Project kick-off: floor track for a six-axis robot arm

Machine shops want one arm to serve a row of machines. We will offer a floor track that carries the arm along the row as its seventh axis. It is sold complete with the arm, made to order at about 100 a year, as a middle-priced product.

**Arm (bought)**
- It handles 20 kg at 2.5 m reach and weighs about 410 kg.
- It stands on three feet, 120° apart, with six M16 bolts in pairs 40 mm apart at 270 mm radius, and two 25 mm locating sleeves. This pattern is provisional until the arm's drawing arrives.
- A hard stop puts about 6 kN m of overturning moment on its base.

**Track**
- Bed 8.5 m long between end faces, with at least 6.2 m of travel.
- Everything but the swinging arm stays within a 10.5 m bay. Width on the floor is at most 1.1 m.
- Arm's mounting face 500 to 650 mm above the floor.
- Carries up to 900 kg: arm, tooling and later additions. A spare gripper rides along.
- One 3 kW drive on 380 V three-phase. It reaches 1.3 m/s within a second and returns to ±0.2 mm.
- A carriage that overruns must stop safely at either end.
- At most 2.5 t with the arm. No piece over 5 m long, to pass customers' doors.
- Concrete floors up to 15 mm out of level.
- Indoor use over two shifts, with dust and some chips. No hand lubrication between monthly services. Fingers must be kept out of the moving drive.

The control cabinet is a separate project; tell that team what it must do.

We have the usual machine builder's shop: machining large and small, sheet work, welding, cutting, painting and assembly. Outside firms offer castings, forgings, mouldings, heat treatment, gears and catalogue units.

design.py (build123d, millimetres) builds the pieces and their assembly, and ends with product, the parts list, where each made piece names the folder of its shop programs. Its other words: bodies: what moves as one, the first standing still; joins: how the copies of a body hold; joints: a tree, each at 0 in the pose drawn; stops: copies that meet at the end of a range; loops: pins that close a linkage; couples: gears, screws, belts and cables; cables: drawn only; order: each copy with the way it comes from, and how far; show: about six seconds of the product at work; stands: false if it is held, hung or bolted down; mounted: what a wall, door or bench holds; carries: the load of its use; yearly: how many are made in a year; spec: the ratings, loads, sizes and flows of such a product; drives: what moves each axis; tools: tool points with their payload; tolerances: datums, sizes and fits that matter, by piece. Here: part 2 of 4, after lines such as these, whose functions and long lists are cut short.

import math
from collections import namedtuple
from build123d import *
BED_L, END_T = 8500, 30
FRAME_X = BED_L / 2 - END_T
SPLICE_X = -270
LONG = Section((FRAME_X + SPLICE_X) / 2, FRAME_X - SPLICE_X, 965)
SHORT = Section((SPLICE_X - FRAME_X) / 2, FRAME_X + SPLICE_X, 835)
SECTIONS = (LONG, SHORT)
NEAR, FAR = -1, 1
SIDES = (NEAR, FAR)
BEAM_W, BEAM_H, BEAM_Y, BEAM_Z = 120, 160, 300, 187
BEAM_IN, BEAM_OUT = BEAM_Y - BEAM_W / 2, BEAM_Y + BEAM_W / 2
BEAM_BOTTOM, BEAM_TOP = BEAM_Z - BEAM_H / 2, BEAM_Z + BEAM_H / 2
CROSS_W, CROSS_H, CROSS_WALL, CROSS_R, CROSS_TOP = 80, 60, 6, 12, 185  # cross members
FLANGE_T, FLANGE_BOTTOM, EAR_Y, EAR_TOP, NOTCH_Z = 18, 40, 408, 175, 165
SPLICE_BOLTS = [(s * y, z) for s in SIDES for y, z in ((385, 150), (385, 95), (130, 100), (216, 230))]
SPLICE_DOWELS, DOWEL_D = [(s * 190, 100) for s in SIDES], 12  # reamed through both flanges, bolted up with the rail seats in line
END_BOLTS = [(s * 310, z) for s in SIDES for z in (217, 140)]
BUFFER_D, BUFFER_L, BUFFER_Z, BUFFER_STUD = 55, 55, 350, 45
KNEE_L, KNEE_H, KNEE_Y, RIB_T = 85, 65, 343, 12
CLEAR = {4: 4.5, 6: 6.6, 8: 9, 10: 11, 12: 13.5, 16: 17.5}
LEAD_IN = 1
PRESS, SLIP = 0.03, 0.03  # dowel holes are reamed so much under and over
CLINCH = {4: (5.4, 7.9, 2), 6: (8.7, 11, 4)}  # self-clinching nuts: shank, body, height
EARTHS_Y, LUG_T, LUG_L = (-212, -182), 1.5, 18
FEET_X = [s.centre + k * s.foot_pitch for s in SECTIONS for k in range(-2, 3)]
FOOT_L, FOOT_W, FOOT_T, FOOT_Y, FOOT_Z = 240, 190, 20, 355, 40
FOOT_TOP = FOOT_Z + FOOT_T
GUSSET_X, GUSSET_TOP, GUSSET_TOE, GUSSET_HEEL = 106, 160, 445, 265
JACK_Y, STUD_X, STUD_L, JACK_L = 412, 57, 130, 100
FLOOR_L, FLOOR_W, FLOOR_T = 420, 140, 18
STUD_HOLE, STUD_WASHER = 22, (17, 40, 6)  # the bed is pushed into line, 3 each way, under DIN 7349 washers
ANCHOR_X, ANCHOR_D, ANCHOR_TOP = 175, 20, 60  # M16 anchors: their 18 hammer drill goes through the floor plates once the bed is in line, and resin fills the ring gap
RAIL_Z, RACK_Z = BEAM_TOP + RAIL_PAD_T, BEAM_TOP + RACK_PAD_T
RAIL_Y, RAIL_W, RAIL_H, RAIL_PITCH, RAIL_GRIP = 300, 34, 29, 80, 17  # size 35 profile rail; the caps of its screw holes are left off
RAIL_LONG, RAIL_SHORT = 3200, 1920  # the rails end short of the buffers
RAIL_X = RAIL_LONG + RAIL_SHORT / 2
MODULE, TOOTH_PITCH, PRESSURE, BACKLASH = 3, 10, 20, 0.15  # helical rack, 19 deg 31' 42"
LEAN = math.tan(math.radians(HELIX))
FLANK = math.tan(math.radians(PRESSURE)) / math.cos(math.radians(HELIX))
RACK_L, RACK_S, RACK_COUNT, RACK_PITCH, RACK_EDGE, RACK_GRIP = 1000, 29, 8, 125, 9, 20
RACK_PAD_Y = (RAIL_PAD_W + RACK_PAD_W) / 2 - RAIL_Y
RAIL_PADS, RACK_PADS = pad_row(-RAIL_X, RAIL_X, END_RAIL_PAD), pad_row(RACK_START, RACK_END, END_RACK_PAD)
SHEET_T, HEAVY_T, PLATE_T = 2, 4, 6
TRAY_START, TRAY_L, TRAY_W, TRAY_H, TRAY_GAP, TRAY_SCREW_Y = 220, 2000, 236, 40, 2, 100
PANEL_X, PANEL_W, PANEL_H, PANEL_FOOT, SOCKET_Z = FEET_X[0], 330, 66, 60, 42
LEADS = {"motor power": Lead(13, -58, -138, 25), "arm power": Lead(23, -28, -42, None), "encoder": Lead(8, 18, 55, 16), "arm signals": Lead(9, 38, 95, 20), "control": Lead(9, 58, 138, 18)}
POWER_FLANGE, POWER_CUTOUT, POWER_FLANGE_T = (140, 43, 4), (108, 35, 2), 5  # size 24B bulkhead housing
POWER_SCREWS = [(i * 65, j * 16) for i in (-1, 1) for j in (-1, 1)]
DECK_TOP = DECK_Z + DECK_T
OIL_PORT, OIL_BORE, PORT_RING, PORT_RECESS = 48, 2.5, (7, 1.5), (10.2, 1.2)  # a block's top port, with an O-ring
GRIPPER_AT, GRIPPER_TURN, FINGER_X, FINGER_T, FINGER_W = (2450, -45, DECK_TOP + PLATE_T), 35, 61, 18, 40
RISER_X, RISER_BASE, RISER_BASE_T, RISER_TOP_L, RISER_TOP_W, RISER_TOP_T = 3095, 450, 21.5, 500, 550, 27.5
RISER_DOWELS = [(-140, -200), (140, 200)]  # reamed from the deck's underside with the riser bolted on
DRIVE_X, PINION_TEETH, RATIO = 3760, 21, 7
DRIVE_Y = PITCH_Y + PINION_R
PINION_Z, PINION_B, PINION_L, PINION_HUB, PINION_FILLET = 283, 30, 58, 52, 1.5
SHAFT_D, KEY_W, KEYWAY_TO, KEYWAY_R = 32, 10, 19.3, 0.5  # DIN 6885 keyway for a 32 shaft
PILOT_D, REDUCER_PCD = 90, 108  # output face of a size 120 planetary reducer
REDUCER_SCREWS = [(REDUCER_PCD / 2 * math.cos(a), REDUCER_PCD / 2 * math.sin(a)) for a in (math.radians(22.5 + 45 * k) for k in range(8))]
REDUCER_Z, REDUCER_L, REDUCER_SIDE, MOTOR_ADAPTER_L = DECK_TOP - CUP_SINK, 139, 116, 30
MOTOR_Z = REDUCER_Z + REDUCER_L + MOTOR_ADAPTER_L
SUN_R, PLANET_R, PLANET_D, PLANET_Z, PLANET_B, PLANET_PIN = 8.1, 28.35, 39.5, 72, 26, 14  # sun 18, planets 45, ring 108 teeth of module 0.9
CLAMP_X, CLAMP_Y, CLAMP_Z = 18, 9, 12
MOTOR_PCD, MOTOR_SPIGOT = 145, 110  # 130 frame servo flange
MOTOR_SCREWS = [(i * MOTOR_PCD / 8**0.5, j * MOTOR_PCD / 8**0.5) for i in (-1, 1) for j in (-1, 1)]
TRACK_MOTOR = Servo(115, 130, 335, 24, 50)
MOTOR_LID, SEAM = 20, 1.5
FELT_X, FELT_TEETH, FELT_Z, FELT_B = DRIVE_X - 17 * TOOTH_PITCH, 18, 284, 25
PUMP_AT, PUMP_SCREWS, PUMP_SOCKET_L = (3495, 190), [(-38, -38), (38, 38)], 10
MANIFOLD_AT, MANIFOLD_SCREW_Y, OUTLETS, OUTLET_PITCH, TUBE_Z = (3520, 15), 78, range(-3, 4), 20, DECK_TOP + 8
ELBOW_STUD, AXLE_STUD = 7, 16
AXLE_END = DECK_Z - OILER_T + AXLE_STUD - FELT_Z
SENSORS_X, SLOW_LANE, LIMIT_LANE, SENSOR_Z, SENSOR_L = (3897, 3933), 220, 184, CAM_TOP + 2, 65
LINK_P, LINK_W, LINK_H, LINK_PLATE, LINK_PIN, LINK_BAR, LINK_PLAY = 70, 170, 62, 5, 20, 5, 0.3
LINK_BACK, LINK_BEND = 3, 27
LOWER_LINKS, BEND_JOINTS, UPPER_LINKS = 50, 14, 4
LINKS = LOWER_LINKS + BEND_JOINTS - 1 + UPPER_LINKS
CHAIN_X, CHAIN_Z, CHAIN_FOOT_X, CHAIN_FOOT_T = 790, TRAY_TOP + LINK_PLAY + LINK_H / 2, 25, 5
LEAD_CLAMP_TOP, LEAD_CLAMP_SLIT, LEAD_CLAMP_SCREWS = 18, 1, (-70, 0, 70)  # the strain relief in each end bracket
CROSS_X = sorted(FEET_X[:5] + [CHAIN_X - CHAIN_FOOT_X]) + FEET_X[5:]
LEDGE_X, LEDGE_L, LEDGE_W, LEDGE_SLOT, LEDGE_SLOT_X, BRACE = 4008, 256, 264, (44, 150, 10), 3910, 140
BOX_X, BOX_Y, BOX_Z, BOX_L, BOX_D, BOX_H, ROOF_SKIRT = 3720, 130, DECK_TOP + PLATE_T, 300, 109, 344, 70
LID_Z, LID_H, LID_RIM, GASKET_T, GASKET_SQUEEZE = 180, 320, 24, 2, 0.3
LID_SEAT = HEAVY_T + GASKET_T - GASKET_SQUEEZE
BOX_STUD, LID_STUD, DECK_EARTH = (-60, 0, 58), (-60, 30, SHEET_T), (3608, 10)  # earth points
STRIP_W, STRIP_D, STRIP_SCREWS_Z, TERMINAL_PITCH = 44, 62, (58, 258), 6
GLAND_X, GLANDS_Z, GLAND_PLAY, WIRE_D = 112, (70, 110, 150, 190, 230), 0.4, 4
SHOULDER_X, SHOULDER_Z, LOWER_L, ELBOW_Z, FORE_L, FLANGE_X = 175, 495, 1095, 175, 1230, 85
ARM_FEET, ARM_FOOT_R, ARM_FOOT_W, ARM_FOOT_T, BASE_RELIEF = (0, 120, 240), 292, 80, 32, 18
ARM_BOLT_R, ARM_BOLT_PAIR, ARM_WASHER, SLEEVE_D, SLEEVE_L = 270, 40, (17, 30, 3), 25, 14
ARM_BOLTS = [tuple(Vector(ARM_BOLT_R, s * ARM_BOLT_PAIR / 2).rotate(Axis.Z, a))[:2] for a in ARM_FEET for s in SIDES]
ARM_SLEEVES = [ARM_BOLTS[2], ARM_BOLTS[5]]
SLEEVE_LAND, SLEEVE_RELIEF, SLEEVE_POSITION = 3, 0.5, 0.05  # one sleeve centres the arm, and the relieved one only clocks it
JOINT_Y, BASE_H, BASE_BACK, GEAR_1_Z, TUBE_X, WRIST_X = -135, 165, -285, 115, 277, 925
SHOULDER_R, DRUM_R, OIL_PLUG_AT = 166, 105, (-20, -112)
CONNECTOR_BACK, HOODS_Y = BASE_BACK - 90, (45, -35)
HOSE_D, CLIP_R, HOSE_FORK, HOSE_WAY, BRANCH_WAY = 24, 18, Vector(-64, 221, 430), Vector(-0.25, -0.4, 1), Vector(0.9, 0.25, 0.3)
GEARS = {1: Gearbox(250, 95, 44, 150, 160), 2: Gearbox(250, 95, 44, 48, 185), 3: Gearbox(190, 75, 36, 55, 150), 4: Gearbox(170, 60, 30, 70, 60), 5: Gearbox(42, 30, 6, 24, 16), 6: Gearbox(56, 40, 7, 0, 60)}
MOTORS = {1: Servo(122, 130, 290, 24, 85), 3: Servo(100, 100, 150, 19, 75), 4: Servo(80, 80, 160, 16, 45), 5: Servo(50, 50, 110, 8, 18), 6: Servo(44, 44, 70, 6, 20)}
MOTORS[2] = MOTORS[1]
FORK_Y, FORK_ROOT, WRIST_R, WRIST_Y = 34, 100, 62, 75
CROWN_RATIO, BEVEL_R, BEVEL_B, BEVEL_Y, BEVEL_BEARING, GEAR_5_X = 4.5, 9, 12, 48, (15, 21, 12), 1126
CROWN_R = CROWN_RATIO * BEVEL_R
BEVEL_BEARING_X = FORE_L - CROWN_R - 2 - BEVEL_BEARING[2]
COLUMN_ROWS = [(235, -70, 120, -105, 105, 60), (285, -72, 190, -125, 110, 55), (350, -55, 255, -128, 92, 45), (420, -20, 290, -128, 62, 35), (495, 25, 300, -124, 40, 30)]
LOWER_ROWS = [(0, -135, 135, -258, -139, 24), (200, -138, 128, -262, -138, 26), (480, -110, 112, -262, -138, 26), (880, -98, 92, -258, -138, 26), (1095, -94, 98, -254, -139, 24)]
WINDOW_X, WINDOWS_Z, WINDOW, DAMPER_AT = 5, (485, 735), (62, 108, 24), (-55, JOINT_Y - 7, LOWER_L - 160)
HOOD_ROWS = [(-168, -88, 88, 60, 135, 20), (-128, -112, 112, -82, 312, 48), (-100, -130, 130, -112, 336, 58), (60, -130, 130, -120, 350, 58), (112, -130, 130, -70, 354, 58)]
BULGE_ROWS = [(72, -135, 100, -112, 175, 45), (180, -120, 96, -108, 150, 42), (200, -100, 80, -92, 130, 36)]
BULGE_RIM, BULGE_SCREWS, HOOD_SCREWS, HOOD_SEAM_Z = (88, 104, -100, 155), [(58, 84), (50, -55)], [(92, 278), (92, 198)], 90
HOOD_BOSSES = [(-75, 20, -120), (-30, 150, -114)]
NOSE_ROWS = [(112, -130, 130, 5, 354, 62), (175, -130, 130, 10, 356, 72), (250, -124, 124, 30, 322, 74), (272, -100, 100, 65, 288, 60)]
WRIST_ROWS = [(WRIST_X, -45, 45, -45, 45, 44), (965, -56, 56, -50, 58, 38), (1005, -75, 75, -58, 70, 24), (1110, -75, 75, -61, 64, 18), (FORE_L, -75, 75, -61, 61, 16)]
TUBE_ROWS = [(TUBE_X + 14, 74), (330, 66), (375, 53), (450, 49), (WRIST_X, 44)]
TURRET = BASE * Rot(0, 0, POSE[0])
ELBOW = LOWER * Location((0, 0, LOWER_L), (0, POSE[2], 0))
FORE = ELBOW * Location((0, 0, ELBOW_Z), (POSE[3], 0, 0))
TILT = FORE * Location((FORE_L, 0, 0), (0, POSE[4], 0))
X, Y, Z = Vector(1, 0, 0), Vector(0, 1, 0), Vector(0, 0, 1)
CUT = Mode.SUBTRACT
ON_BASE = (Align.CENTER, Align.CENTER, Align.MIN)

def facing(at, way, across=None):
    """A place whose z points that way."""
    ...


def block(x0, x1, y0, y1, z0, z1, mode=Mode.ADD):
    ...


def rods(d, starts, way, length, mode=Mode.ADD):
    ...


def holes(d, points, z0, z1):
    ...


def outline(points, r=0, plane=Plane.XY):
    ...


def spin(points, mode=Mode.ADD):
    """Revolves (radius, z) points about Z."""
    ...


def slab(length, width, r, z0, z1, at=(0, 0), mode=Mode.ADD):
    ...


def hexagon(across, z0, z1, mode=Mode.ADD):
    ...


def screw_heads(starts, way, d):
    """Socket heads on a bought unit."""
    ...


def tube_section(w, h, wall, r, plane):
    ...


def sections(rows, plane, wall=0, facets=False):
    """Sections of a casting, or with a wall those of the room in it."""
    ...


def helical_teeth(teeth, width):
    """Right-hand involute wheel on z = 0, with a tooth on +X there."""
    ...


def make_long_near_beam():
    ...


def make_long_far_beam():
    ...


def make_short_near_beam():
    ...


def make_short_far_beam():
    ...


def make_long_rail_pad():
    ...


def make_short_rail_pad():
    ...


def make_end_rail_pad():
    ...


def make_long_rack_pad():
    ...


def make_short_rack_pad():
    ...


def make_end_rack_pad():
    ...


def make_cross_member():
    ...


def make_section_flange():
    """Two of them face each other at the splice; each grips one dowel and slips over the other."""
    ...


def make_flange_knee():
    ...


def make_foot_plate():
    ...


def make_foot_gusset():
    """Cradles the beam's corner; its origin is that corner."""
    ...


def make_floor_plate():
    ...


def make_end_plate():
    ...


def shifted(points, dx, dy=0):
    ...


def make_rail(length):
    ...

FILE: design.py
def make_rack():
    """Back on y = 0, teeth toward +Y; the ends lean with the teeth and lie in a gap."""
    tip, root = RACK_S, RACK_S - 2.25 * MODULE
    top, foot = TOOTH_PITCH / 4 - MODULE * FLANK, TOOTH_PITCH / 4 + 1.25 * MODULE * FLANK
    start = -(RACK_L + RACK_S * LEAN) / 2
    middles = [start + TOOTH_PITCH * (k + 0.5) for k in range(RACK_L // TOOTH_PITCH)]
    teeth = [p for x in middles for p in ((x - foot, root), (x - top, tip), (x + top, tip), (x + foot, root))]
    points = [(RACK_PITCH * (k + 0.5) - RACK_L / 2, RACK_EDGE) for k in range(RACK_L // RACK_PITCH)]
    with BuildPart() as part:
        extrude(outline([(start, 0), (start, root), *teeth, (start + RACK_L, root), (start + RACK_L, 0)]), RACK_S * math.hypot(1, LEAN), dir=Vector(LEAN, 0, 1).normalized())
        holes(CLEAR[8], points, 0, RACK_S)
        holes(14, points, RACK_GRIP, RACK_S)
    return part.part


def link_cheeks(x, reach, male):
    """The two cheeks round a link's pin at x: the inner pair with the pin, or the outer pair with its eye."""
    outer = LINK_W / 2
    y = outer - 2 * LINK_PLATE if male else outer - LINK_PLATE + LINK_PLAY
    thick = LINK_PLATE if male else LINK_PLATE - LINK_PLAY
    for s in SIDES:
        rods(LINK_H, [(x, s * y, 0)], Y * s, thick)
        block(x, x + reach, s * y, s * (y + thick), -LINK_H / 2, LINK_H / 2)
        rods(LINK_PIN + (0 if male else LINK_PLAY), [(x, s * y, 0)], Y * s, outer - y, Mode.ADD if male else CUT)


def make_chain_link():
    """Bends toward +Z; the edges of its bars are the stops, and a separator parts power from signals."""
    h, inner = LINK_H / 2, LINK_W / 2 - 2 * LINK_PLATE
    back, bend = (h * math.tan(math.radians(a / 2)) for a in (LINK_BACK, LINK_BEND))
    with BuildPart() as part:
        link_cheeks(0, LINK_P - 16, False)
        rods(LINK_H + 2 * LINK_PLAY, [(LINK_P, -LINK_W, 0)], Y, 2 * LINK_W, CUT)
        link_cheeks(LINK_P, h + 1 - LINK_P, True)
        for s in SIDES:
            block(h + 1, LINK_P - h - 1, s * (inner - 1), s * LINK_W / 2, -h, h)
        block(back, LINK_P - back, LINK_PLAY - inner, inner - LINK_PLAY, -h, LINK_BAR - h)
        block(bend + 6, LINK_P - bend - 6, LINK_PLAY - inner, inner - LINK_PLAY, h - LINK_BAR, h)
        block(LINK_P / 2 - 8, LINK_P / 2 + 8, -2, 2, -h, h)
    return part.part


def chain_end(male):
    """End bracket: cheeks, two feet on the side away from the chain, and a split bar that three screws clamp on the leads."""
    h, way, inner = LINK_H / 2, -1 if male else 1, LINK_W / 2 - 2 * LINK_PLATE
    bar = (way * (h + 2), way * 42)
    screws = [(sum(bar) / 2, y, LEAD_CLAMP_TOP) for y in LEAD_CLAMP_SCREWS]
    with BuildPart() as part:
        link_cheeks(0, way * 42, male)
        for s in SIDES:
            block(way * (h + 2), way * 42, s * inner, s * (LINK_W / 2 + 6), -h, h)
            block(way * 12, way * 42, s * (LINK_W / 2 + 1), s * (TRAY_SCREW_Y + 11), -h - LINK_PLAY, CHAIN_FOOT_T - h - LINK_PLAY)
        block(*bar, -inner, inner, -h - LINK_PLAY, -LEAD_CLAMP_SLIT / 2)
        block(*bar, LINK_PLAY - inner, inner - LINK_PLAY, LEAD_CLAMP_SLIT / 2, LEAD_CLAMP_TOP)
        rods(4, screws, -Z, h)
        screw_heads(screws, Z, 7)
        for lead in LEADS.values():
            rods(lead.d, [(0, -way * lead.lane, 0)], X * way, LINK_P, CUT)
        holes(CLEAR[6], [(way * CHAIN_FOOT_X, s * TRAY_SCREW_Y) for s in SIDES], -h - 1, 0)
    return part.part


def make_buffer():
    r = BUFFER_D / 2
    with BuildPart() as part:
        spin([(0, -BUFFER_STUD), (6, -BUFFER_STUD), (6, 0), (r, 0), (r, BUFFER_L - 14), (r - 7, BUFFER_L), (0, BUFFER_L)])
    return part.part


# ================================================================ bought: servo motors and the planetary reducer
def servo_levels(m):
    """Along a motor: bearing width, stack from and to, rear bearing, brake from and to, encoder's end."""
    b = round(0.55 * m.shaft)
    rear = round(0.64 * m.length)
    return b, b + round(0.08 * m.length), rear - round(0.06 * m.length), rear, rear + b, round(0.84 * m.length), round(0.93 * m.length)


def make_motor_housing(m):
    """Flange face on z = 0, shaft toward -Z."""
    b, _, _, rear, brake, _, _ = servo_levels(m)
    room, seat, lip = round(0.44 * m.side), m.shaft + 1, round(0.115 * m.flange)
    corners = MOTOR_SCREWS if m.flange == TRACK_MOTOR.flange else []
    with BuildPart() as part:
        slab(m.side, m.side, 0.14 * m.side, lip, m.length)
        fillet(part.edges().group_by(Axis.Z)[-1], 0.04 * m.side)
        if corners:
            holes(24, [(1.08 * x, 1.08 * y) for x, y in corners], lip, m.length - 2 * lip)
            holes(15, corners, lip, m.length - 2 * lip)
        slab(m.flange, m.flange, 0.1 * m.flange, 0, lip)
        spin([(0, 0), (seat, 0), (seat, b), (room, b), (room, rear), (seat, rear), (seat, brake), (room, brake), (room, 0.96 * m.length), (0, 0.96 * m.length)], CUT)
        if corners:
            holes(CLEAR[8], corners, 0, lip)
            extrude(tube_section(m.side + 2, m.side + 2, 2.5, 0.14 * m.side + 1, Plane.XY.offset(m.length - MOTOR_LID)), SEAM, mode=CUT)
            screw_heads([(i * 0.33 * m.side, j * 0.33 * m.side, m.length) for i in (-1, 1) for j in (-1, 1)], Z, 10)
        if m == TRACK_MOTOR:
            spin([(seat, 0), (seat, -4), (MOTOR_SPIGOT / 2 - 0.52, -4), (MOTOR_SPIGOT / 2 - 0.02, -3.5), (MOTOR_SPIGOT / 2 - 0.02, 0)])
    return part.part


def make_motor_stator(m):
    _, z0, z1, *_ = servo_levels(m)
    outer, inner, head = round(0.44 * m.side), 0.27 * m.side, round(0.05 * m.length)
    with BuildPart() as part:
        spin([(inner, z0), (inner + 2, z0), (inner + 2, z0 - head), (outer - 3, z0 - head), (outer - 3, z0), (outer, z0), (outer, z1), (outer - 3, z1), (outer - 3, z1 + head), (inner + 2, z1 + head), (inner + 2, z1), (inner, z1)])
    return part.part


def make_motor_rotor(m):
    _, z0, z1, *_, end = servo_levels(m)
    r, core = m.shaft / 2, 0.27 * m.side - 0.6
    with BuildPart() as part:
        spin([(0, -m.reach), (r - 0.5, -m.reach), (r, 0.5 - m.reach), (r, z0), (core, z0), (core, z1), (r, z1), (r, end - 2), (0, end - 2)])
    return part.part


def make_bearing(bore, outside, width):
    """Sealed bearing on z = 0."""
    a, b = bore / 2 + 0.02, outside / 2
    ring, dip = (b - a) / 4, width / 10
    with BuildPart() as part:
        spin([(a, 0), (a + ring, 0), (a + ring, dip), (b - ring, dip), (b - ring, 0), (b, 0), (b, width), (b - ring, width), (b - ring, width - dip), (a + ring, width - dip), (a + ring, width), (a, width)])
    return part.part


def make_shaft_seal(shaft, outside, width):
    """Radial shaft seal on z = 0, open toward +Z; lip and rim are drawn free."""
    a, b = shaft / 2, outside / 2 + 0.15
    with BuildPart() as part:
        spin([(a + 0.5, 0), (b, 0), (b, width), (b - 2, width), (b - 2, 2), (a + 2.5, 2), (a + 2.5, width - 1), (a + 0.5, width - 1), (a - 1.5, width - 2.5), (a + 0.5, 2)])
    return part.part


def make_motor_bearing(m):
    return make_bearing(m.shaft, 2 * m.shaft + 2, servo_levels(m)[0])


def make_motor_brake(m):
    *_, z0, z1, _ = servo_levels(m)
    r, bore, disc = round(0.38 * m.side), m.shaft / 2 + 0.3, (z1 - z0) / 5
    with BuildPart() as part:
        spin([(bore, z0), (r, z0), (r, z1 - 2 * disc), (r - 3, z1 - 2 * disc), (r - 3, z1 - disc), (r, z1 - disc), (r, z1), (bore, z1)])
    return part.part


def make_motor_encoder(m):
    *_, z0, z1 = servo_levels(m)
    r, bore = round(0.25 * m.side), m.shaft / 2 + 0.3
    with BuildPart() as part:
        spin([(bore, z0), (r, z0), (r, z1), (0, z1), (0, z1 - 1), (bore, z1 - 1)])
    return part.part


def make_motor_plug():
    """Keyed angle plug on z = 0; its cable leaves toward -Y."""
    with BuildPart() as part:
        slab(26, 26, 3, 0, 4)
        rods(22, [(0, 0, 4)], Z, 30)
        rods(24, [(0, 0, 24)], -Y, 55)
    return part.part


def make_reducer_housing():
    """Output face on z = 0; the ring gear is cut in its bore."""
    with BuildPart() as part:
        slab(REDUCER_SIDE, REDUCER_SIDE, 26, 36, REDUCER_L)
        holes(26, [(i * 53, j * 53) for i in (-1, 1) for j in (-1, 1)], 36, 90)
        spin([(0, -10), (PILOT_D / 2 - 0.52, -10), (PILOT_D / 2 - 0.02, -9.5), (PILOT_D / 2 - 0.02, 0), (59, 0), (60, 1), (60, 36), (0, 36)])
        spin([(0, -10), (31, -10), (31, -2), (40, -2), (40, 58), (48.6, 58), (48.6, 110), (31, 110), (31, REDUCER_L), (0, REDUCER_L)], CUT)
        holes(8, REDUCER_SCREWS, 0, 20)
    return part.part


def make_reducer_adapter():
    with BuildPart() as part:
        slab(TRACK_MOTOR.flange, TRACK_MOTOR.flange, 13, 0, MOTOR_ADAPTER_L)
        holes(62, [(0, 0)], 0, MOTOR_ADAPTER_L)
        holes(MOTOR_SPIGOT, [(0, 0)], MOTOR_ADAPTER_L - 6, MOTOR_ADAPTER_L)
        holes(8, MOTOR_SCREWS, 0, MOTOR_ADAPTER_L)
        rods(12, [(CLAMP_X, 0, CLAMP_Z)], Y, TRACK_MOTOR.flange, CUT)
    return part.part


def planet_places():
    return [(PLANET_R * math.cos(a), PLANET_R * math.sin(a)) for a in (math.radians(120 * k) for k in range(3))]


def make_reducer_carrier():
    """Output shaft with its key, and the pins of the planets."""
    end, shoulder, r = PINION_Z + 3 - REDUCER_Z, PINION_Z + PINION_L - REDUCER_Z, SHAFT_D / 2
    with BuildPart() as part:
        spin([(0, end), (r - 1, end), (r, end + 1), (r, shoulder), (20, shoulder), (20, 60), (44, 60), (44, PLANET_Z - 1), (0, PLANET_Z - 1)])
        rods(PLANET_PIN, [(x, y, PLANET_Z - 1) for x, y in planet_places()], Z, PLANET_B + 2)
        spin([(9, PLANET_Z + PLANET_B + 1), (44, PLANET_Z + PLANET_B + 1), (44, PLANET_Z + PLANET_B + 8), (9, PLANET_Z + PLANET_B + 8)])
        block(r - 5, KEYWAY_TO - 0.3, 0.01 - KEY_W / 2, KEY_W / 2 - 0.01, end + 5, shoulder - 5)
        holes(12, [(0, 0)], end, end + 28)
    return part.part


def make_planet():
    with BuildPart() as part:
        spin([(PLANET_PIN / 2, 0), (PLANET_D / 2, 0), (PLANET_D / 2, PLANET_B), (PLANET_PIN / 2, PLANET_B)])
    return part.part


def make_reducer_sun():
    """Sun gear with the clamp hub for the motor's shaft."""
    top, bore = REDUCER_L + MOTOR_ADAPTER_L - 8, TRACK_MOTOR.shaft / 2
    floor = REDUCER_L + MOTOR_ADAPTER_L - TRACK_MOTOR.reach - 2
    with BuildPart() as part:
        spin([(0, PLANET_Z), (SUN_R, PLANET_Z), (SUN_R, 110), (17.5, 110), (17.5, REDUCER_L + 3), (26, REDUCER_L + 3), (26, top), (bore, top), (bore, floor), (0, floor)])
        block(0, 26, -0.75, 0.75, REDUCER_L - 8, top, CUT)
        for d, start, way in ((6, 0, -Y), (CLEAR[6], 0, Y), (11, CLAMP_Y, Y)):
            rods(d, [(CLAMP_X, start, REDUCER_L + CLAMP_Z)], way, 26, CUT)
    return part.part


# ================================================================ bought: lubrication and electrics
def make_felt_gear():
    with BuildPart() as part:
        add(helical_teeth(FELT_TEETH, FELT_B))
        holes(12.1, [(0, 0)], 0, FELT_B)
    return part.part


def make_felt_axle():
    """M12 stud, with an M6 oil port in its end."""
    top, end, port = AXLE_END - AXLE_STUD, AXLE_END, AXLE_END - ELBOW_STUD - 2
    with BuildPart() as part:
        spin([(0, -4), (12, -4), (12, -0.2), (6, -0.2), (6, FELT_B + 0.2), (12, FELT_B + 0.2), (12, top), (6, top), (6, end), (3, end), (3, port), (1.5, port), (1.5, 10), (0, 10)])
        rods(2, [(0, -6, 12)], Y, 12, CUT)
    return part.part


def make_oil_elbow(stem=0):
    """M6 taper stud toward -Z, which seals in its thread; tube toward +X."""
    z = TUBE_Z - DECK_TOP
    with BuildPart() as part:
        slab(10, 10, 2, 0, 13)
        rods(8, [(0, 0, z)], -Z, z + stem)
        rods(6, [(0, 0, -stem)], -Z, ELBOW_STUD)
        rods(8, [(0, 0, z)], X, 14)
        for way in (X, -Z):
            rods(OIL_BORE, [(0, 0, z)], way, z + stem + ELBOW_STUD, CUT)
    return part.part


def make_oil_manifold():
    z = TUBE_Z - DECK_TOP
    outlets = [(0, k * OUTLET_PITCH, z) for k in OUTLETS]
    with BuildPart() as part:
        slab(22, 2 * MANIFOLD_SCREW_Y + 16, 2, 0, 16)
        for d, mode in ((9, Mode.ADD), (OIL_BORE, CUT)):
            rods(d, outlets, -X, 24, mode)
            rods(d, [(0, 0, z)], Z, 20, mode)
        rods(2 * OIL_BORE, [(0, -len(OUTLETS) * OUTLET_PITCH / 2, z)], Y, len(OUTLETS) * OUTLET_PITCH, CUT)
        holes(CLEAR[6], [(0, s * MANIFOLD_SCREW_Y) for s in SIDES], 0, 16)
    return part.part


def make_oil_pump():
    with BuildPart() as part:
        slab(92, 92, 6, 0, 5)
        rods(80, [(0, 0, 5)], Z, 80)
        rods(9, [(-18, 0, 60)], -Y, 52)
        rods(16, [(18, 0, 60)], -Y, 44)
        rods(LEADS["control"].d, [(18, -44, 60)], Y, PUMP_SOCKET_L, CUT)
        for way in (-Y, Z):
            rods(OIL_BORE, [(-18, 0, 60)], way, 52, CUT)
        holes(CLEAR[6], PUMP_SCREWS, 0, 5)
    return part.part


def make_oil_tank():
    with BuildPart() as part:
        spin([(38, 0), (40, 0), (40, 110), (32, 118), (14, 118), (14, 128), (0, 128), (0, 116), (31, 116), (38, 109)])
    return part.part


def make_sensor():
    with BuildPart() as part:
        spin([(0, 0), (5.5, 0), (6, 0.5), (6, SENSOR_L - 6), (4, SENSOR_L - 6), (4, SENSOR_L), (0, SENSOR_L)])
    return part.part


def make_gland(thread, cable_d):
    """Bears on z = 0, thread toward -Z."""
    with BuildPart() as part:
        hexagon(thread + 4, 0, 6)
        spin([(0, -10), (thread / 2, -10), (thread / 2, 6), (thread / 2 + 1, 6), (thread / 2 + 1, 20), (thread / 2 - 2, 26), (0, 26)])
        holes(cable_d + GLAND_PLAY, [(0, 0)], -10, 26)
    return part.part


def make_gland_nut(thread):
    with BuildPart() as part:
        hexagon(thread + 5, 0, 5)
        holes(thread, [(0, 0)], 0, 5)
    return part.part


def make_socket(thread):
    """Keyed round socket for a floor cable."""
    r = thread / 2
    with BuildPart() as part:
        spin([(0, -14), (r, -14), (r, 0), (r + 4, 0), (r + 4, 4), (r + 1, 4), (r + 1, 26), (r - 1.5, 26), (r - 1.5, 10), (0, 10)])
        block(r - 3, r - 1, -1, 1, 10, 24)
    return part.part


def make_power_socket():
    """Rectangular housing on z = 0, keyed, with six modules of four poles, and pins for the plug's levers."""
    length, width, r = POWER_CUTOUT
    with BuildPart() as part:
        slab(*POWER_FLANGE, 0, POWER_FLANGE_T)
        holes(CLEAR[4], POWER_SCREWS, 0, POWER_FLANGE_T)
        slab(length + 10, width + 8, 2 * r, POWER_FLANGE_T, 29)
        slab(length - 2, width - 2, r, -14, 0)
        slab(length, width, r, 14, 29, mode=CUT)
        holes(5, [(p.position.X, p.position.Y) for p in GridLocations(15, 8, 6, 4).local_locations], 4, 14)
        block(length / 2 - 4, length / 2, 2, 8, 14, 27)
        for s in SIDES:
            rods(6, [(i * 40, s * (width / 2 + 4), 20) for i in (-1, 1)], Y * s, 5)
    return part.part


def make_edge_grommet():
    """Lines the slot in the ledge, whose underside is z = 0."""
    with BuildPart() as part:
        for more, z0, z1, mode in ((0, 0, PLATE_T, Mode.ADD), (3, PLATE_T, PLATE_T + 2, Mode.ADD), (1, -2, 0, Mode.ADD), (-2, -2, PLATE_T + 2, CUT)):
            slab(LEDGE_SLOT[0] + 2 * more, LEDGE_SLOT[1] + 2 * more, LEDGE_SLOT[2] + more, z0, z1, mode=mode)
    return part.part


def make_earth_lug():
    """Ring terminal on its toothed washer; the wire leaves toward +X."""
    with BuildPart() as part:
        rods(12, [(0, 0, 0)], Z, LUG_T)
        block(0, LUG_L, -2.5, 2.5, 0, LUG_T)
        rods(5.6, [(8, 0, 3)], X, LUG_L - 8)
        holes(6.4, [(0, 0)], 0, LUG_T)
    return part.part


def make_pump_plug():
    """Keyed M12 plug on z = 0."""
    with BuildPart() as part:
        spin([(0, 0), (9, 0), (9, 10), (7.5, 10), (7.5, 20), (5.5, 26), (0, 26)])
        holes(LEADS["control"].d, [(0, 0)], 0, 26)
    return part.part


def make_terminal_strip():
    """30 terminals on a TS 35 rail, which lies on y = 0: twelve for the control cable, eight for the sensors' supply, three for earth."""
    z0, z1 = STRIP_SCREWS_Z
    with BuildPart() as part:
        block(-17.5, 17.5, 0, 3, z0 - 10, z1 + 10)
        block(-STRIP_W / 2, STRIP_W / 2, 3, STRIP_D, z0 + 10, z1 - 10)
        with Locations(*[(0, STRIP_D, z) for z in range(z0 + 10 + TERMINAL_PITCH, z1 - 10, TERMINAL_PITCH)]):
            Box(STRIP_W, 8, 1, mode=CUT)
        rods(CLEAR[4], [(0, 0, z) for z in STRIP_SCREWS_Z], Y, 3, CUT)
    return part.part


# ================================================================ bought: the arm
def gear_case(g):
    """Cycloidal reducer: output face on z = 0, input toward +Z."""
    with BuildPart() as part:
        spin([(0.4 * g.d, 6), (g.d / 2, 6), (g.d / 2, g.length), (0.4 * g.d, g.length)])
    return part.part


def gear_bearing(g):
    return make_bearing(0.68 * g.d, 0.8 * g.d, round(0.2 * g.length))


def gear_carrier(n):
    """Output flange, the two discs, and the input wheel that the motor's pinion drives."""
    g, bore = GEARS[n], GEARS[n].bore / 2
    hub, disc, mid, wheel = 0.34 * g.d, 0.4 * g.d - 0.5, (g.length + 6) / 2, g.offset - MOTORS[n].shaft / 2 - 0.5
    wide = mid - 7 - round(0.2 * g.length)
    top = [(bore + 6, g.length), (bore + 6, g.length + 3), (wheel, g.length + 3), (wheel, g.length + 15), (bore, g.length + 15)] if g.offset else [(bore, g.length)]
    with BuildPart() as part:
        spin([(bore, 0), (disc, 0), (disc, 5), (hub, 5), (hub, mid - wide), (disc, mid - wide), (disc, mid - 0.5), (hub, mid - 0.5), (hub, mid + 0.5), (disc, mid + 0.5), (disc, mid + wide), (hub, mid + wide), (hub, g.length), *top])
    return part.part


def make_bevel_pinion():
    """Along Z, from the output face of reducer 5."""
    r, heel = BEVEL_BEARING[0] / 2, FORE_L - CROWN_R - GEAR_5_X
    with BuildPart() as part:
        spin([(0, 0), (r, 0), (r, heel - 1), (BEVEL_R, heel), (BEVEL_R - BEVEL_B / CROWN_RATIO, heel + BEVEL_B), (0, heel + BEVEL_B)])
    return part.part


def motor_seat(n):
    """Where a motor's flange lies, from the output face of its reducer."""
    return GEARS[n].length + 3 + MOTORS[n].reach


def make_arm_base():
    """Stands on three feet, and clear of the riser between them."""
    with BuildPart() as part:
        spin([(0, BASE_RELIEF), (204, BASE_RELIEF), (208, BASE_RELIEF + 6), (206, 85), (192, 122), (168, 134), (160, BASE_H), (0, BASE_H)])
        with BuildSketch(Plane.YZ.offset(BASE_BACK)):
            with Locations((0, 93)):
                RectangleRounded(250, 178, 14)
        extrude(amount=-BASE_BACK - 168)
        block(BASE_BACK + 20, -100, -122, 122, BASE_RELIEF, 160)
        with BuildSketch():
            with PolarLocations(ARM_FOOT_R - 70, len(ARM_FEET)):
                RectangleRounded(140, ARM_FOOT_W, 18)
        extrude(amount=ARM_FOOT_T)
        with Locations((0, 0, BASE_RELIEF)), PolarLocations(192, 6, 30):
            Box(44, 24, 118 - BASE_RELIEF, align=ON_BASE)
        rods(20, [(x, y, 100) for x, y, _ in (p.position for p in PolarLocations(178, 12, 15).locations)], Z, 44)
        spin([(0, 0), (166, 0), (166, 30), (192, 42), (192, 80), (180, GEAR_1_Z - 14), (26, GEAR_1_Z - 14), (26, GEAR_1_Z), (128, GEAR_1_Z), (128, BASE_H), (0, BASE_H)], CUT)
        block(BASE_BACK, -190, -110, 110, 14, 168, CUT)
        block(-200, -120, -70, 70, 14, GEAR_1_Z - 14, CUT)
        holes(CLEAR[16], ARM_BOLTS, 0, ARM_FOOT_T)
        holes(SLEEVE_D + SLIP, ARM_SLEEVES, 0, SLEEVE_L / 2 + LEAD_IN)
    return part.part


def make_connector_box():
    with BuildPart() as part:
        block(CONNECTOR_BACK, BASE_BACK, -120, 120, 8, 176)
        fillet(part.edges().filter_by(Axis.X), 6)
        block(CONNECTOR_BACK + 3, BASE_BACK, -117, 117, 11, 173, CUT)
        rods(10, [(CONNECTOR_BACK, y, 155) for y in range(-75, 76, 30)], -X, 4)
    return part.part


def make_connector_hood():
    """Rectangular plug on x = 0, cable entry below."""
    with BuildPart() as part:
        block(-52, 0, -22, 22, 50, 135)
        fillet(part.edges().filter_by(Axis.Y).group_by(Axis.X)[0], 12)
        rods(34, [(-28, 0, 60)], -Z, 30)
    return part.part


def make_measuring_board():
    """Resolver board with its back-up cell and the harness plugs, on the connector box's wall."""
    x = CONNECTOR_BACK + 3
    with BuildPart() as part:
        rods(6, [(x, y, z) for y in (-95, 95) for z in (30, 150)], X, 8)
        block(x + 8, x + 9.6, -102, 102, 23, 157)
        block(x + 9.6, x + 30, -30, 30, 38, 72)
        rods(33, [(x + 25, 30, 125)], Y, 60)
        for y in (-80, -50, -20):
            block(x + 9.6, x + 13, y, y + 20, 105, 135)
    return part.part


def make_arm_frame():
    one, two, axis = GEARS[1], GEARS[2], (SHOULDER_X, SHOULDER_Z)
    deck, face = GEAR_1_Z + motor_seat(1), JOINT_Y + motor_seat(2)
    with BuildPart() as part:
        spin([(0, BASE_H + 2), (156, BASE_H + 2), (162, 178), (162, 236), (148, 258), (90, 272), (0, 272)])
        loft(sections([(188, -225, -60, -84, 84, 70), (250, -230, -60, -86, 86, 60), (deck, -220, -60, -70, 70, 22)], Plane.XY))
        loft(sections(COLUMN_ROWS, Plane.XY))
        with Locations(facing((SHOULDER_X, 0, SHOULDER_Z), Y)):
            add(revolve(outline([(0, JOINT_Y + 3), (158, JOINT_Y + 3), (SHOULDER_R, -120), (SHOULDER_R, 20), (152, face + 22), (138, face + 26), (0, face + 26)], plane=Plane.XZ), Axis.Z, mode=Mode.PRIVATE))
        rods(16, [(SHOULDER_X + 148 * math.cos(a), face, SHOULDER_Z + 148 * math.sin(a)) for a in (math.radians(30 * k + 15) for k in range(-1, 7))], Y, 30)
        block(SHOULDER_X - two.offset - 67, SHOULDER_X - two.offset + 67, face, face + 40, SHOULDER_Z - 67, SHOULDER_Z + 67, CUT)
        loft(sections([(245, -45, 60, -60, 60, 40), (300, -52, 175, -110, 92, 42), (420, 0, 270, -112, 40, 26)], Plane.XY), mode=CUT)
        holes(one.d, [(0, 0)], BASE_H, GEAR_1_Z + one.length)
        spin([(0, GEAR_1_Z + one.length), (146, GEAR_1_Z + one.length), (146, 236), (120, 252), (0, 252)], CUT)
        holes(60, [(-one.offset, 0)], GEAR_1_Z + one.length, deck)
        rods(two.d, [(axis[0], JOINT_Y, axis[1])], Y, two.length, CUT)
        rods(296, [(axis[0], JOINT_Y + two.length, axis[1])], Y, face - 12 - JOINT_Y - two.length, CUT)
        rods(56, [(axis[0] - two.offset, face - 12, axis[1])], Y, 12, CUT)
        rods(34, [(SHOULDER_X + OIL_PLUG_AT[0], face + 26, SHOULDER_Z + OIL_PLUG_AT[1])], Y, 30, CUT)
        block(-258, -205, -62, 12, 254, 292)
        rods(26, [(-20, -42, 275)], -X, 202, CUT)
    return part.part


def make_lifting_eye():
    with BuildPart() as part:
        rods(34, [(0, 0, 0)], Z, 12)
        with Locations(Location((0, 0, 40), (90, 0, 0))):
            Torus(25, 7)
    return part.part


def make_hose_clip():
    """Round the hose, where the branch to motor 2 leaves it."""
    r = HOSE_D / 2
    with BuildPart() as part:
        spin([(r, -20), (r + 3, -20), (CLIP_R, -12), (CLIP_R, 12), (r + 3, 20), (r, 20)])
    return part.part


def make_oil_plug():
    with BuildPart() as part:
        rods(30, [(0, 0, 0)], Z, 8)
        hexagon(10, 3, 8, CUT)
    return part.part


def make_motor_cap():
    """Terminal cover over the end of motor 2."""
    m = MOTORS[2]
    with BuildPart() as part:
        loft(sections([(-35, -72, 72, -88, 88, 26), (12, -72, 72, -88, 88, 26), (22, -64, 64, -80, 80, 24)], Plane.XY, facets=True), ruled=True)
        slab(m.side + 1, m.side + 1, 0.14 * m.side, -35, 0, mode=CUT)
        slab(100, 150, 20, 0, 16, mode=CUT)
    return part.part


def make_lower_arm():
    with BuildPart() as part:
        loft(sections(LOWER_ROWS, Plane.XY))
        for z, r in ((0, 154), (LOWER_L, 114)):
            with Locations(facing((0, JOINT_Y, z), -Y)):
                add(revolve(outline([(0, 0), (r - 5, 0), (r, 6), (r, 112), (r - 20, 131), (r - 45, 131), (r - 48, 137), (0, 137)], plane=Plane.XZ), Axis.Z, mode=Mode.PRIVATE))
        rods(62, [DAMPER_AT], Y, 8, CUT)
        rods(44, [DAMPER_AT], Y, 9)
        loft(sections(LOWER_ROWS, Plane.XY, 9), mode=CUT)
        for z, r, gear in ((0, 140, GEARS[2]), (LOWER_L, 102, GEARS[3])):
            rods(2 * r, [(0, JOINT_Y - 16, z)], -Y, 94, CUT)
            rods(gear.bore, [(0, JOINT_Y, z)], -Y, 20, CUT)
        with BuildSketch(Plane.XZ.offset(-JOINT_Y)):
            with Locations(*[(WINDOW_X, z) for z in WINDOWS_Z]):
                RectangleRounded(*WINDOW)
        extrude(amount=30, mode=CUT)
    return part.part

def make_elbow_housing():
    three, four = GEARS[3], GEARS[4]
    face, wall = JOINT_Y + motor_seat(3), TUBE_X - motor_seat(4)
    with BuildPart() as part:
        loft(sections(NOSE_ROWS, Plane.YZ, facets=True), ruled=True)
        loft(sections([NOSE_ROWS[0], (wall, *NOSE_ROWS[1][1:])], Plane.YZ, 12, True), mode=CUT)
        rods(200, [(wall + 10, 0, ELBOW_Z)], X, TUBE_X - four.length - wall - 10, CUT)
        rods(four.d, [(TUBE_X, 0, ELBOW_Z)], -X, four.length, CUT)
        rods(36, [(wall, 0, ELBOW_Z + k * four.offset) for k in (0, 1)], X, 10, CUT)
        rods(2 * DRUM_R, [(0, JOINT_Y + 3, 0)], Y, face - JOINT_Y - 3)
        block(40, wall + 4, -95, face - 4, 22, 92)
        rods(three.d, [(0, JOINT_Y, 0)], Y, face - 10 - JOINT_Y, CUT)
        rods(44, [(-three.offset, face - 10, 0)], Y, 10, CUT)
        holes(22, [(0, -5)], 80, DRUM_R + 1)
        rods(18, [(x, 122, z) for x, z in ((140, 275), (140, 195), (215, 130))], Y, 11)
    return part.part


def make_elbow_cover():
    side, wall = Plane((0, 0, 0), x_dir=X, z_dir=Y), 4
    flipped = lambda rows: [(at, u0, u1, -v1, -v0, c) for at, u0, u1, v0, v1, c in rows]
    inside = [(HOOD_ROWS[0][0] + 8, *HOOD_ROWS[0][1:]), (HOOD_ROWS[1][0] + wall, *HOOD_ROWS[1][1:]), *HOOD_ROWS[2:-1], (HOOD_ROWS[-1][0] - wall, *HOOD_ROWS[-1][1:])]
    with BuildPart() as part:
        loft(sections(HOOD_ROWS, Plane.YZ, facets=True), ruled=True)
        loft(sections(flipped(BULGE_ROWS), side, facets=True), ruled=True)
        with BuildSketch(Plane.YZ.offset(BULGE_RIM[0])):
            with Locations((135, sum(BULGE_RIM[2:]) / 2)):
                RectangleRounded(110, BULGE_RIM[3] - BULGE_RIM[2], 20)
        extrude(amount=BULGE_RIM[1] - BULGE_RIM[0])
        loft(sections(inside, Plane.YZ, wall, True), ruled=True, mode=CUT)
        loft(sections(flipped([(BULGE_ROWS[0][0] + wall, *BULGE_ROWS[0][1:]), BULGE_ROWS[1], (BULGE_ROWS[2][0] - wall, *BULGE_ROWS[2][1:])]), side, wall + 2, True), ruled=True, mode=CUT)
        block(100, 120, -100, 100, 21, 300, CUT)
        rods(2 * DRUM_R + 1, [(0, JOINT_Y, 0)], Y, 100, CUT)
        rods(32, [(x, 186, z) for x, z in BULGE_SCREWS], Y, 12)
        rods(24, [(x, 190, z) for x, z in BULGE_SCREWS], Y, 12, CUT)
        screw_heads([(x, 190, z) for x, z in BULGE_SCREWS] + [(x, HOOD_ROWS[-1][2], z) for x, z in HOOD_SCREWS], Y, 13)
        block(HOOD_ROWS[0][0], HOOD_ROWS[0][0] + SEAM, -100, 100, HOOD_SEAM_Z, HOOD_SEAM_Z + SEAM, CUT)
        rods(24, HOOD_BOSSES, X, 60)
        screw_heads(HOOD_BOSSES, -X, 13)
    return part.part


def make_elbow_junction():
    with BuildPart() as part:
        block(-24, 24, -26, 16, DRUM_R, DRUM_R + 28)
    return part.part


def make_forearm_tube():
    """Along Z, from the face of reducer 4."""
    rows = [(r, x - TUBE_X) for x, r in TUBE_ROWS]
    with BuildPart() as part:
        with BuildSketch(Plane.XZ):
            with BuildLine():
                Spline(*rows[:4], tangents=((-0.15, 1), (-0.01, 1)))
                Polyline(rows[3], rows[4], (rows[4][0] - 7, rows[4][1]), (rows[3][0] - 7, rows[3][1]), (46, 80), (56, 14), (15, 14), (15, 0), (82, 0), (82, 12), rows[0])
            make_face()
        revolve(axis=Axis.Z)
        with PolarLocations(66, 4, 35):
            Cylinder(11, 95, align=ON_BASE)
    return part.part


def wrist_shell(wall=0):
    loft(sections(WRIST_ROWS[:3], Plane.YZ, wall))
    loft(sections(WRIST_ROWS[2:], Plane.YZ, wall), ruled=True)


def make_wrist_housing():
    root, wall, five, seat = FORE_L - FORK_ROOT, 5, GEARS[5], GEAR_5_X - motor_seat(5)
    with BuildPart() as room:
        wrist_shell(wall)
        rods(2 * (WRIST_R - wall - 2), [(FORE_L, 8 - WRIST_Y, 0)], Y, 2 * WRIST_Y - 16)
        block(root, FORE_L + 90, -FORK_Y - 4, FORK_Y + 4, -90, 90, CUT)
        block(root - 26, root, -90, 90, -90, 90, CUT)
        block(seat, seat + wall, -90, 90, -90, 90, CUT)
        block(BEVEL_BEARING_X, BEVEL_BEARING_X + BEVEL_BEARING[2], 0, 90, -20, 20, CUT)
        rods(56, [(FORE_L, -FORK_Y - 9, 0)], Y, 2 * FORK_Y + 18, CUT)
    with BuildPart() as part:
        wrist_shell()
        with Locations(facing((FORE_L, 0, 0), Y)):
            add(revolve(outline([(0, 1 - WRIST_Y), (WRIST_R - 8, 1 - WRIST_Y), (WRIST_R, 10 - WRIST_Y), (WRIST_R, WRIST_Y - 10), (WRIST_R - 8, WRIST_Y - 1), (0, WRIST_Y - 1)], plane=Plane.XZ), Axis.Z, mode=Mode.PRIVATE))
        add(room.part, mode=CUT)
        block(root, FORE_L + 90, -FORK_Y, FORK_Y, -90, 90, CUT)
        rods(47, [(FORE_L, -FORK_Y - 10, 0)], Y, 2 * FORK_Y + 20, CUT)
        rods(11, [(seat, -56, 0)], X, root - seat, CUT)
        rods(11, [(seat, BEVEL_Y - five.offset, 0)], X, wall, CUT)
        rods(five.d, [(GEAR_5_X + 1, BEVEL_Y, 0)], -X, five.length + 1, CUT)
        rods(BEVEL_BEARING[0] + 4, [(GEAR_5_X, BEVEL_Y, 0)], X, root - GEAR_5_X, CUT)
        rods(BEVEL_BEARING[1], [(BEVEL_BEARING_X, BEVEL_Y, 0)], X, BEVEL_BEARING[2], CUT)
    return part.part


def make_wrist_cover():
    """Lies on z = 0, with the wrist's axis at its origin."""
    screws = [(x, s * 30) for x in (15, -80, -175) for s in SIDES]
    with BuildPart() as part:
        with BuildSketch():
            with Locations((-80, 0)):
                RectangleRounded(260, 88, 40)
        extrude(amount=8)
        fillet(part.edges().group_by(Axis.Z)[-1], 5)
        holes(11, screws, 4, 8)
        screw_heads([(x, y, 4) for x, y in screws], Z, 7)
    return part.part


def make_tilt_housing():
    six, m = GEARS[6], MOTORS[6]
    face = FLANGE_X - 9 - six.length - 4
    with BuildPart() as part:
        rods(108, [(0, 1 - FORK_Y, 0)], Y, 2 * FORK_Y - 2)
        fillet(part.edges().filter_by(GeomType.CIRCLE), 6)
        rods(2 * FORK_Y - 4, [(0, 0, 0)], X, FLANGE_X - 15)
        rods(30, [(0, -FORK_Y - 10, 0)], Y, FORK_Y + 10 + BEVEL_Y + BEVEL_R)
        block(face - m.length - 2, face, -m.side / 2 - 1, m.side / 2 + 1, -m.side / 2 - 1, m.side / 2 + 1, CUT)
        rods(six.d, [(FLANGE_X, 0, 0)], -X, six.length + 9, CUT)
        rods(12, [(face, 0, 0)], X, 5, CUT)
        rods(14, [(0, 0, 0)], -Y, FORK_Y + 10, CUT)
    return part.part


def make_crown_gear():
    toe = CROWN_R - BEVEL_B
    with BuildPart() as part:
        spin([(0, 0), (toe, 0), (toe, 0.3 - BEVEL_B / CROWN_RATIO), (CROWN_R, 0.3), (CROWN_R, 8), (0, 8)])
    return part.part


def make_tool_flange():
    """ISO 9409-1-50-4-M6, face on z = 0."""
    with BuildPart() as part:
        spin([(0, -9), (31.5, -9), (31.5, -0.5), (31, 0), (15.75, 0), (15.75, -6), (0, -6)])
        holes(6, [(p.position.X, p.position.Y) for p in PolarLocations(25, 4, 45).locations] + [(25, 0)], -8, 0)
    return part.part


def make_gripper():
    """Stands on its two open fingers until it is fitted to the tool flange."""
    inner, outer = FINGER_X - FINGER_T / 2, FINGER_X + FINGER_T / 2
    finger = [(40, 185), (72, 190), (86, 170), (86, 112), (outer, 70), (outer, 0), (inner, 0), (inner, 78), (68, 118), (68, 160), (40, 160)]
    with BuildPart() as part:
        slab(104, 72, 14, 105, 195)
        spin([(0, 195), (36, 195), (36, 207), (24, 215), (24, 238), (31.5, 238), (31.5, 250), (0, 250)])
        for s in SIDES:
            extrude(outline([(s * x, z) for x, z in finger], 2, Plane.XZ), FINGER_W / 2, both=True)
    return part.part


# ================================================================ standard fasteners
SOCKET_HEADS = {4: (7, 3), 6: (10, 5), 8: (13, 6), 10: (16, 8), 12: (18, 10), 16: (24, 14)}
HEX_HEADS = {6: (10, 4, 5.2), 8: (13, 5.3, 6.8), 12: (18, 7.5, 10.8), 16: (24, 10, 14.8)}


def make_cap_screw(d, length):
    head, key = SOCKET_HEADS[d]
    with BuildPart() as part:
        spin([(0, -length), (d / 2, -length), (d / 2, 0), (head / 2, 0), (head / 2, d), (0, d)])
        hexagon(key, 0.45 * d, d, CUT)
    return part.part


def make_button_screw(length):
    with BuildPart() as part:
        spin([(0, -length), (3, -length), (3, 0), (5.25, 0), (5.25, 0.6), (4.2, 2.2), (2.4, 3.3), (0, 3.3)])
        hexagon(4, 1.2, 3.3, CUT)
    return part.part


def make_countersunk_screw(d, length):
    with BuildPart() as part:
        spin([(0, -length), (d / 2, -length), (d / 2, -0.62 * d), (1.12 * d, 0), (0, 0)])
        hexagon(5, -3, 0, CUT)
    return part.part


def make_hex_bolt(d, length):
    with BuildPart() as part:
        hexagon(HEX_HEADS[d][0], 0, HEX_HEADS[d][1])
        rods(d, [(0, 0, 0)], -Z, length)
    return part.part


def make_nut(d, height=None):
    with BuildPart() as part:
        hexagon(HEX_HEADS[d][0], 0, height or HEX_HEADS[d][2])
        holes(d, [(0, 0)], 0, d)
    return part.part


def make_clinch_nut(d):
    shank, body, height = CLINCH[d]
    with BuildPart() as part:
        spin([(d / 2, -0.9), (shank / 2, -0.9), (shank / 2, 0), (body / 2, 0), (body / 2, height), (d / 2, height)])
    return part.part


def make_clinch_stud(d, length):
    with BuildPart() as part:
        spin([(0, 0), (d / 2, 0), (d / 2, length - 0.6), (d / 2 - 0.6, length), (0, length)])
    return part.part


def make_washer(bore, outside, t):
    with BuildPart() as part:
        spin([(bore / 2, 0), (outside / 2, 0), (outside / 2, t), (bore / 2, t)])
    return part.part


def make_o_ring(bore, cord):
    with BuildPart() as part:
        Torus((bore + cord) / 2, cord / 2)
    return part.part


def make_anchor():
    """Rod, washer and nut; what is bonded into the floor is left off"""
    with BuildPart() as part:
        spin([(0, 0), (8, 0), (8, FLOOR_T), (15, FLOOR_T), (15, FLOOR_T + 3), (8, FLOOR_T + 3), (8, ANCHOR_TOP - 1), (7, ANCHOR_TOP), (0, ANCHOR_TOP)])
        hexagon(HEX_HEADS[16][0], FLOOR_T + 3, FLOOR_T + 3 + HEX_HEADS[16][2])
    return part.part


def make_guide_sleeve():
    r, bore, h = SLEEVE_D / 2, CLEAR[16] / 2, SLEEVE_L / 2
    with BuildPart() as part:
        spin([(bore, -h), (r - LEAD_IN, -h), (r, LEAD_IN - h), (r, h - LEAD_IN), (r - LEAD_IN, h), (bore, h)])
    return part.part


def make_diamond_sleeve():
    """Above the riser it bears on two lands only, which stand square to the line to the round sleeve."""
    with BuildPart() as part:
        add(make_guide_sleeve())
        with BuildSketch():
            Circle(SLEEVE_D)
            Circle(SLEEVE_D / 2 - SLEEVE_RELIEF, mode=CUT)
            Rectangle(3 * SLEEVE_D, SLEEVE_LAND, mode=CUT)
        extrude(amount=SLEEVE_L / 2, mode=CUT)
    return part.part


def make_pin(d, z0, z1):
    with BuildPart() as part:
        spin([(0, z0), (d / 2 - 1, z0), (d / 2, z0 + 1), (d / 2, z1 - 1), (d / 2 - 1, z1), (0, z1)])
    return part.part


# ================================================================ places
def chain_bends(rolled):
    """The angle at each link's first pin when the loop has rolled so many links toward the fixed end."""
    first = LOWER_LINKS - rolled
    return [180 / BEND_JOINTS * max(0, min(k + 1, first + BEND_JOINTS) - max(k, first)) for k in range(LINKS)]


def chain_places(rolled=0):
    place, out = Pos(CHAIN_X - LINK_P, 0, CHAIN_Z), []
    for bend in chain_bends(rolled):
        place = place * Location((LINK_P, 0, 0), (0, -bend, 0))
        out.append(place)
    return out


def in_mesh(x, y, z, teeth):
    """A wheel whose tooth lies in the rack's gap at x."""
    return Location((x, y, z), (0, 0, -90 + (z - RACK_Z - RACK_S / 2) * LEAN * 360 / teeth / TOOTH_PITCH))


def at_level(points, z):
    return [Pos(x, y, z) for x, y in points]


LINK_PLACES = chain_places()
HALF_TURN = {NEAR: Rot(0, 0, 0), FAR: Rot(0, 0, 180)}
FEET = [Pos(x, 0, 0) * HALF_TURN[s] for x in FEET_X for s in SIDES]
STUDS = [foot * Pos(i * STUD_X, -JACK_Y, 0) for foot in FEET for i in (-1, 1)]
SECTION_ENDS = [(s.centre + i * s.length / 2, i) for s in SECTIONS for i in (-1, 1)]
DRIVE = Pos(DRIVE_X, DRIVE_Y, 0)
REDUCER, MOTOR = DRIVE * Pos(0, 0, REDUCER_Z), DRIVE * Pos(0, 0, MOTOR_Z)
PINION = in_mesh(DRIVE_X, DRIVE_Y, PINION_Z, PINION_TEETH)
CARRIER = PINION * Pos(0, 0, REDUCER_Z - PINION_Z)
RISER, BOX = Pos(RISER_X, 0, DECK_TOP), Pos(BOX_X, BOX_Y, BOX_Z)
BOX_FRAME = BOX * facing((0, BOX_D, LID_Z), Y)
LID = BOX_FRAME * Pos(0, 0, LID_SEAT)
GRIPPER = Location(GRIPPER_AT, (0, 0, GRIPPER_TURN))
SOCKETS = {name: facing((PANEL_X + PANEL_FOOT / 2 - HEAVY_T, lead.socket, CROSS_TOP + SOCKET_Z), -X) for name, lead in LEADS.items()}
BEHIND_PANEL = facing((0, 0, -HEAVY_T), -Z)
EARTH_STUDS = [BOX * facing(BOX_STUD, Y, Z), LID * facing(LID_STUD, -Z, -Y)]
EARTH_SCREWS = [Location((x, y, CROSS_TOP), (0, 0, a)) for x, y, a in ((CROSS_X[0], EARTHS_Y[0], 0), (CROSS_X[0], EARTHS_Y[1], 180), (CROSS_X[-1], EARTHS_Y[1], 0))] + [Location((*DECK_EARTH, DECK_TOP), (0, 0, 90))]
LUGS = EARTH_SCREWS + [stud * Pos(0, 0, SHEET_T) for stud in EARTH_STUDS]
PUMP_PLUG = Pos(*PUMP_AT, DECK_TOP) * facing((18, -44, 60), -Y)
PLUGS = [MOTOR * facing((i * 22, TRACK_MOTOR.side / 2, 290), Y, -X) for i in (-1, 1)]
GEAR_PLACES = {
    1: TURRET * facing((0, 0, GEAR_1_Z), Z, -X),
    2: TURRET * facing((SHOULDER_X, JOINT_Y, SHOULDER_Z), Y, -X),
    3: ELBOW * facing((0, JOINT_Y, 0), Y, -X),
    4: ELBOW * facing((TUBE_X, 0, ELBOW_Z), -X, Z),
    5: FORE * facing((GEAR_5_X, BEVEL_Y, 0), -X, -Y),
    6: TILT * facing((FLANGE_X - 9, 0, 0), -X, Z),
}
MOTOR_PLACES = {n: GEAR_PLACES[n] * Pos(GEARS[n].offset, 0, motor_seat(n)) for n in (1, 2, 3, 4, 5)}
MOTOR_PLACES[6] = GEAR_PLACES[6] * Pos(0, 0, GEARS[6].length + 4)


def motor_bearings(place, m):
    return [place, place * Pos(0, 0, servo_levels(m)[3])]


def gear_bearings(n):
    return [GEAR_PLACES[n] * Pos(0, 0, z) for z in (6, GEARS[n].length - round(0.2 * GEARS[n].length))]


def placed(piece, places):
    return [place * piece for place in places]


if __name__ == "__main__":
    assembly = Compound(children=[
        Pos(LONG.centre, -BEAM_Y, BEAM_Z) * make_long_near_beam(),  # Long near beam-1
        Pos(LONG.centre, BEAM_Y, BEAM_Z) * make_long_far_beam(),  # Long far beam-1
        Pos(SHORT.centre, -BEAM_Y, BEAM_Z) * make_short_near_beam(),  # Short near beam-1
        Pos(SHORT.centre, BEAM_Y, BEAM_Z) * make_short_far_beam(),  # Short far beam-1
        *placed(make_long_rail_pad(), [Pos(RAIL_PADS[0].centre, s * RAIL_Y, BEAM_TOP) for s in SIDES]),  # Long rail pad
        *placed(make_short_rail_pad(), [Pos(RAIL_PADS[1].centre, s * RAIL_Y, BEAM_TOP) for s in SIDES]),  # Short rail pad
        *placed(make_end_rail_pad(), [Pos(pad.centre, s * RAIL_Y, BEAM_TOP) for pad in RAIL_PADS[2:] for s in SIDES]),  # End rail pad
        Pos(RACK_PADS[0].centre, RACK_PAD_Y, BEAM_TOP) * make_long_rack_pad(),  # Long rack pad-1
        Pos(RACK_PADS[1].centre, RACK_PAD_Y, BEAM_TOP) * make_short_rack_pad(),  # Short rack pad-1
        *placed(make_end_rack_pad(), [Pos(pad.centre, RACK_PAD_Y, BEAM_TOP) for pad in RACK_PADS[2:]]),  # End rack pad
        *placed(make_cross_member(), [Pos(x, 0, CROSS_TOP - CROSS_H / 2) for x in CROSS_X]),  # Cross member
        *placed(make_section_flange(), [facing((x, 0, 0), X * -i, Y * -i) for x, i in SECTION_ENDS]),  # Section flange
        *placed(make_flange_knee(), [facing((x - i * FLANGE_T, s * KNEE_Y - i * RIB_T / 2, BEAM_BOTTOM), Y * i, X * -i) for x, i in SECTION_ENDS for s in SIDES]),  # Flange knee
        *placed(make_foot_plate(), [foot * Pos(0, -FOOT_Y, FOOT_Z) for foot in FEET]),  # Foot plate
        *placed(make_foot_gusset(), [foot * facing((i * GUSSET_X - RIB_T / 2, -BEAM_OUT, BEAM_BOTTOM), X) for foot in FEET for i in (-1, 1)]),  # Foot gusset
        *placed(make_floor_plate(), [foot * Pos(0, -JACK_Y, 0) for foot in FEET]),  # Floor plate
        *placed(make_anchor(), [foot * Pos(i * ANCHOR_X, -JACK_Y, 0) for foot in FEET for i in (-1, 1)]),  # Anchor
        *placed(make_pin(16, -STUD_L, 0), [stud * Pos(0, 0, STUD_L + 1) for stud in STUDS]),  # Holding stud
        *placed(make_washer(*STUD_WASHER), [stud * Pos(0, 0, FOOT_TOP) for stud in STUDS]),  # Stud washer
        *placed(make_nut(16), [stud * Pos(0, 0, FOOT_TOP + STUD_WASHER[2]) for stud in STUDS]),  # Stud nut
        *placed(make_hex_bolt(16, JACK_L), [foot * Pos(0, -JACK_Y, FLOOR_T + JACK_L) for foot in FEET]),  # Levelling screw
        *placed(make_nut(16), [foot * Pos(0, -JACK_Y, FOOT_TOP) for foot in FEET]),  # Levelling lock nut
        *placed(make_cap_screw(12, 55), [facing((SPLICE_X + FLANGE_T, y, z), X) for y, z in SPLICE_BOLTS]),  # Splice bolt
        *placed(make_nut(12), [facing((SPLICE_X - FLANGE_T, y, z), -X) for y, z in SPLICE_BOLTS]),  # Splice nut
        *placed(make_pin(DOWEL_D, 0, 40), [facing((SPLICE_X - 20, y, z), X) for y, z in SPLICE_DOWELS] + at_level(shifted(RISER_DOWELS, RISER_X), DECK_TOP - 20)),  # Dowel
        *placed(make_end_plate(), [facing((i * FRAME_X, 0, 0), X * i, Y * i) for i in (1, -1)]),  # End plate
        *placed(make_cap_screw(16, 50), [facing((i * BED_L / 2, y, z), X * i) for i in (1, -1) for y, z in END_BOLTS]),  # End bolt
        *placed(make_buffer(), [facing((i * FRAME_X, s * RAIL_Y, BUFFER_Z), X * -i) for i in (1, -1) for s in SIDES]),  # Buffer
        *placed(make_nut(12), [facing((i * BED_L / 2, s * RAIL_Y, BUFFER_Z), X * i) for i in (1, -1) for s in SIDES]),  # Buffer nut
        *placed(make_rail(RAIL_LONG), [Pos(-s * (RAIL_X - k * RAIL_LONG), s * RAIL_Y, RAIL_Z) for s in SIDES for k in (0.5, 1.5)]),  # Long rail
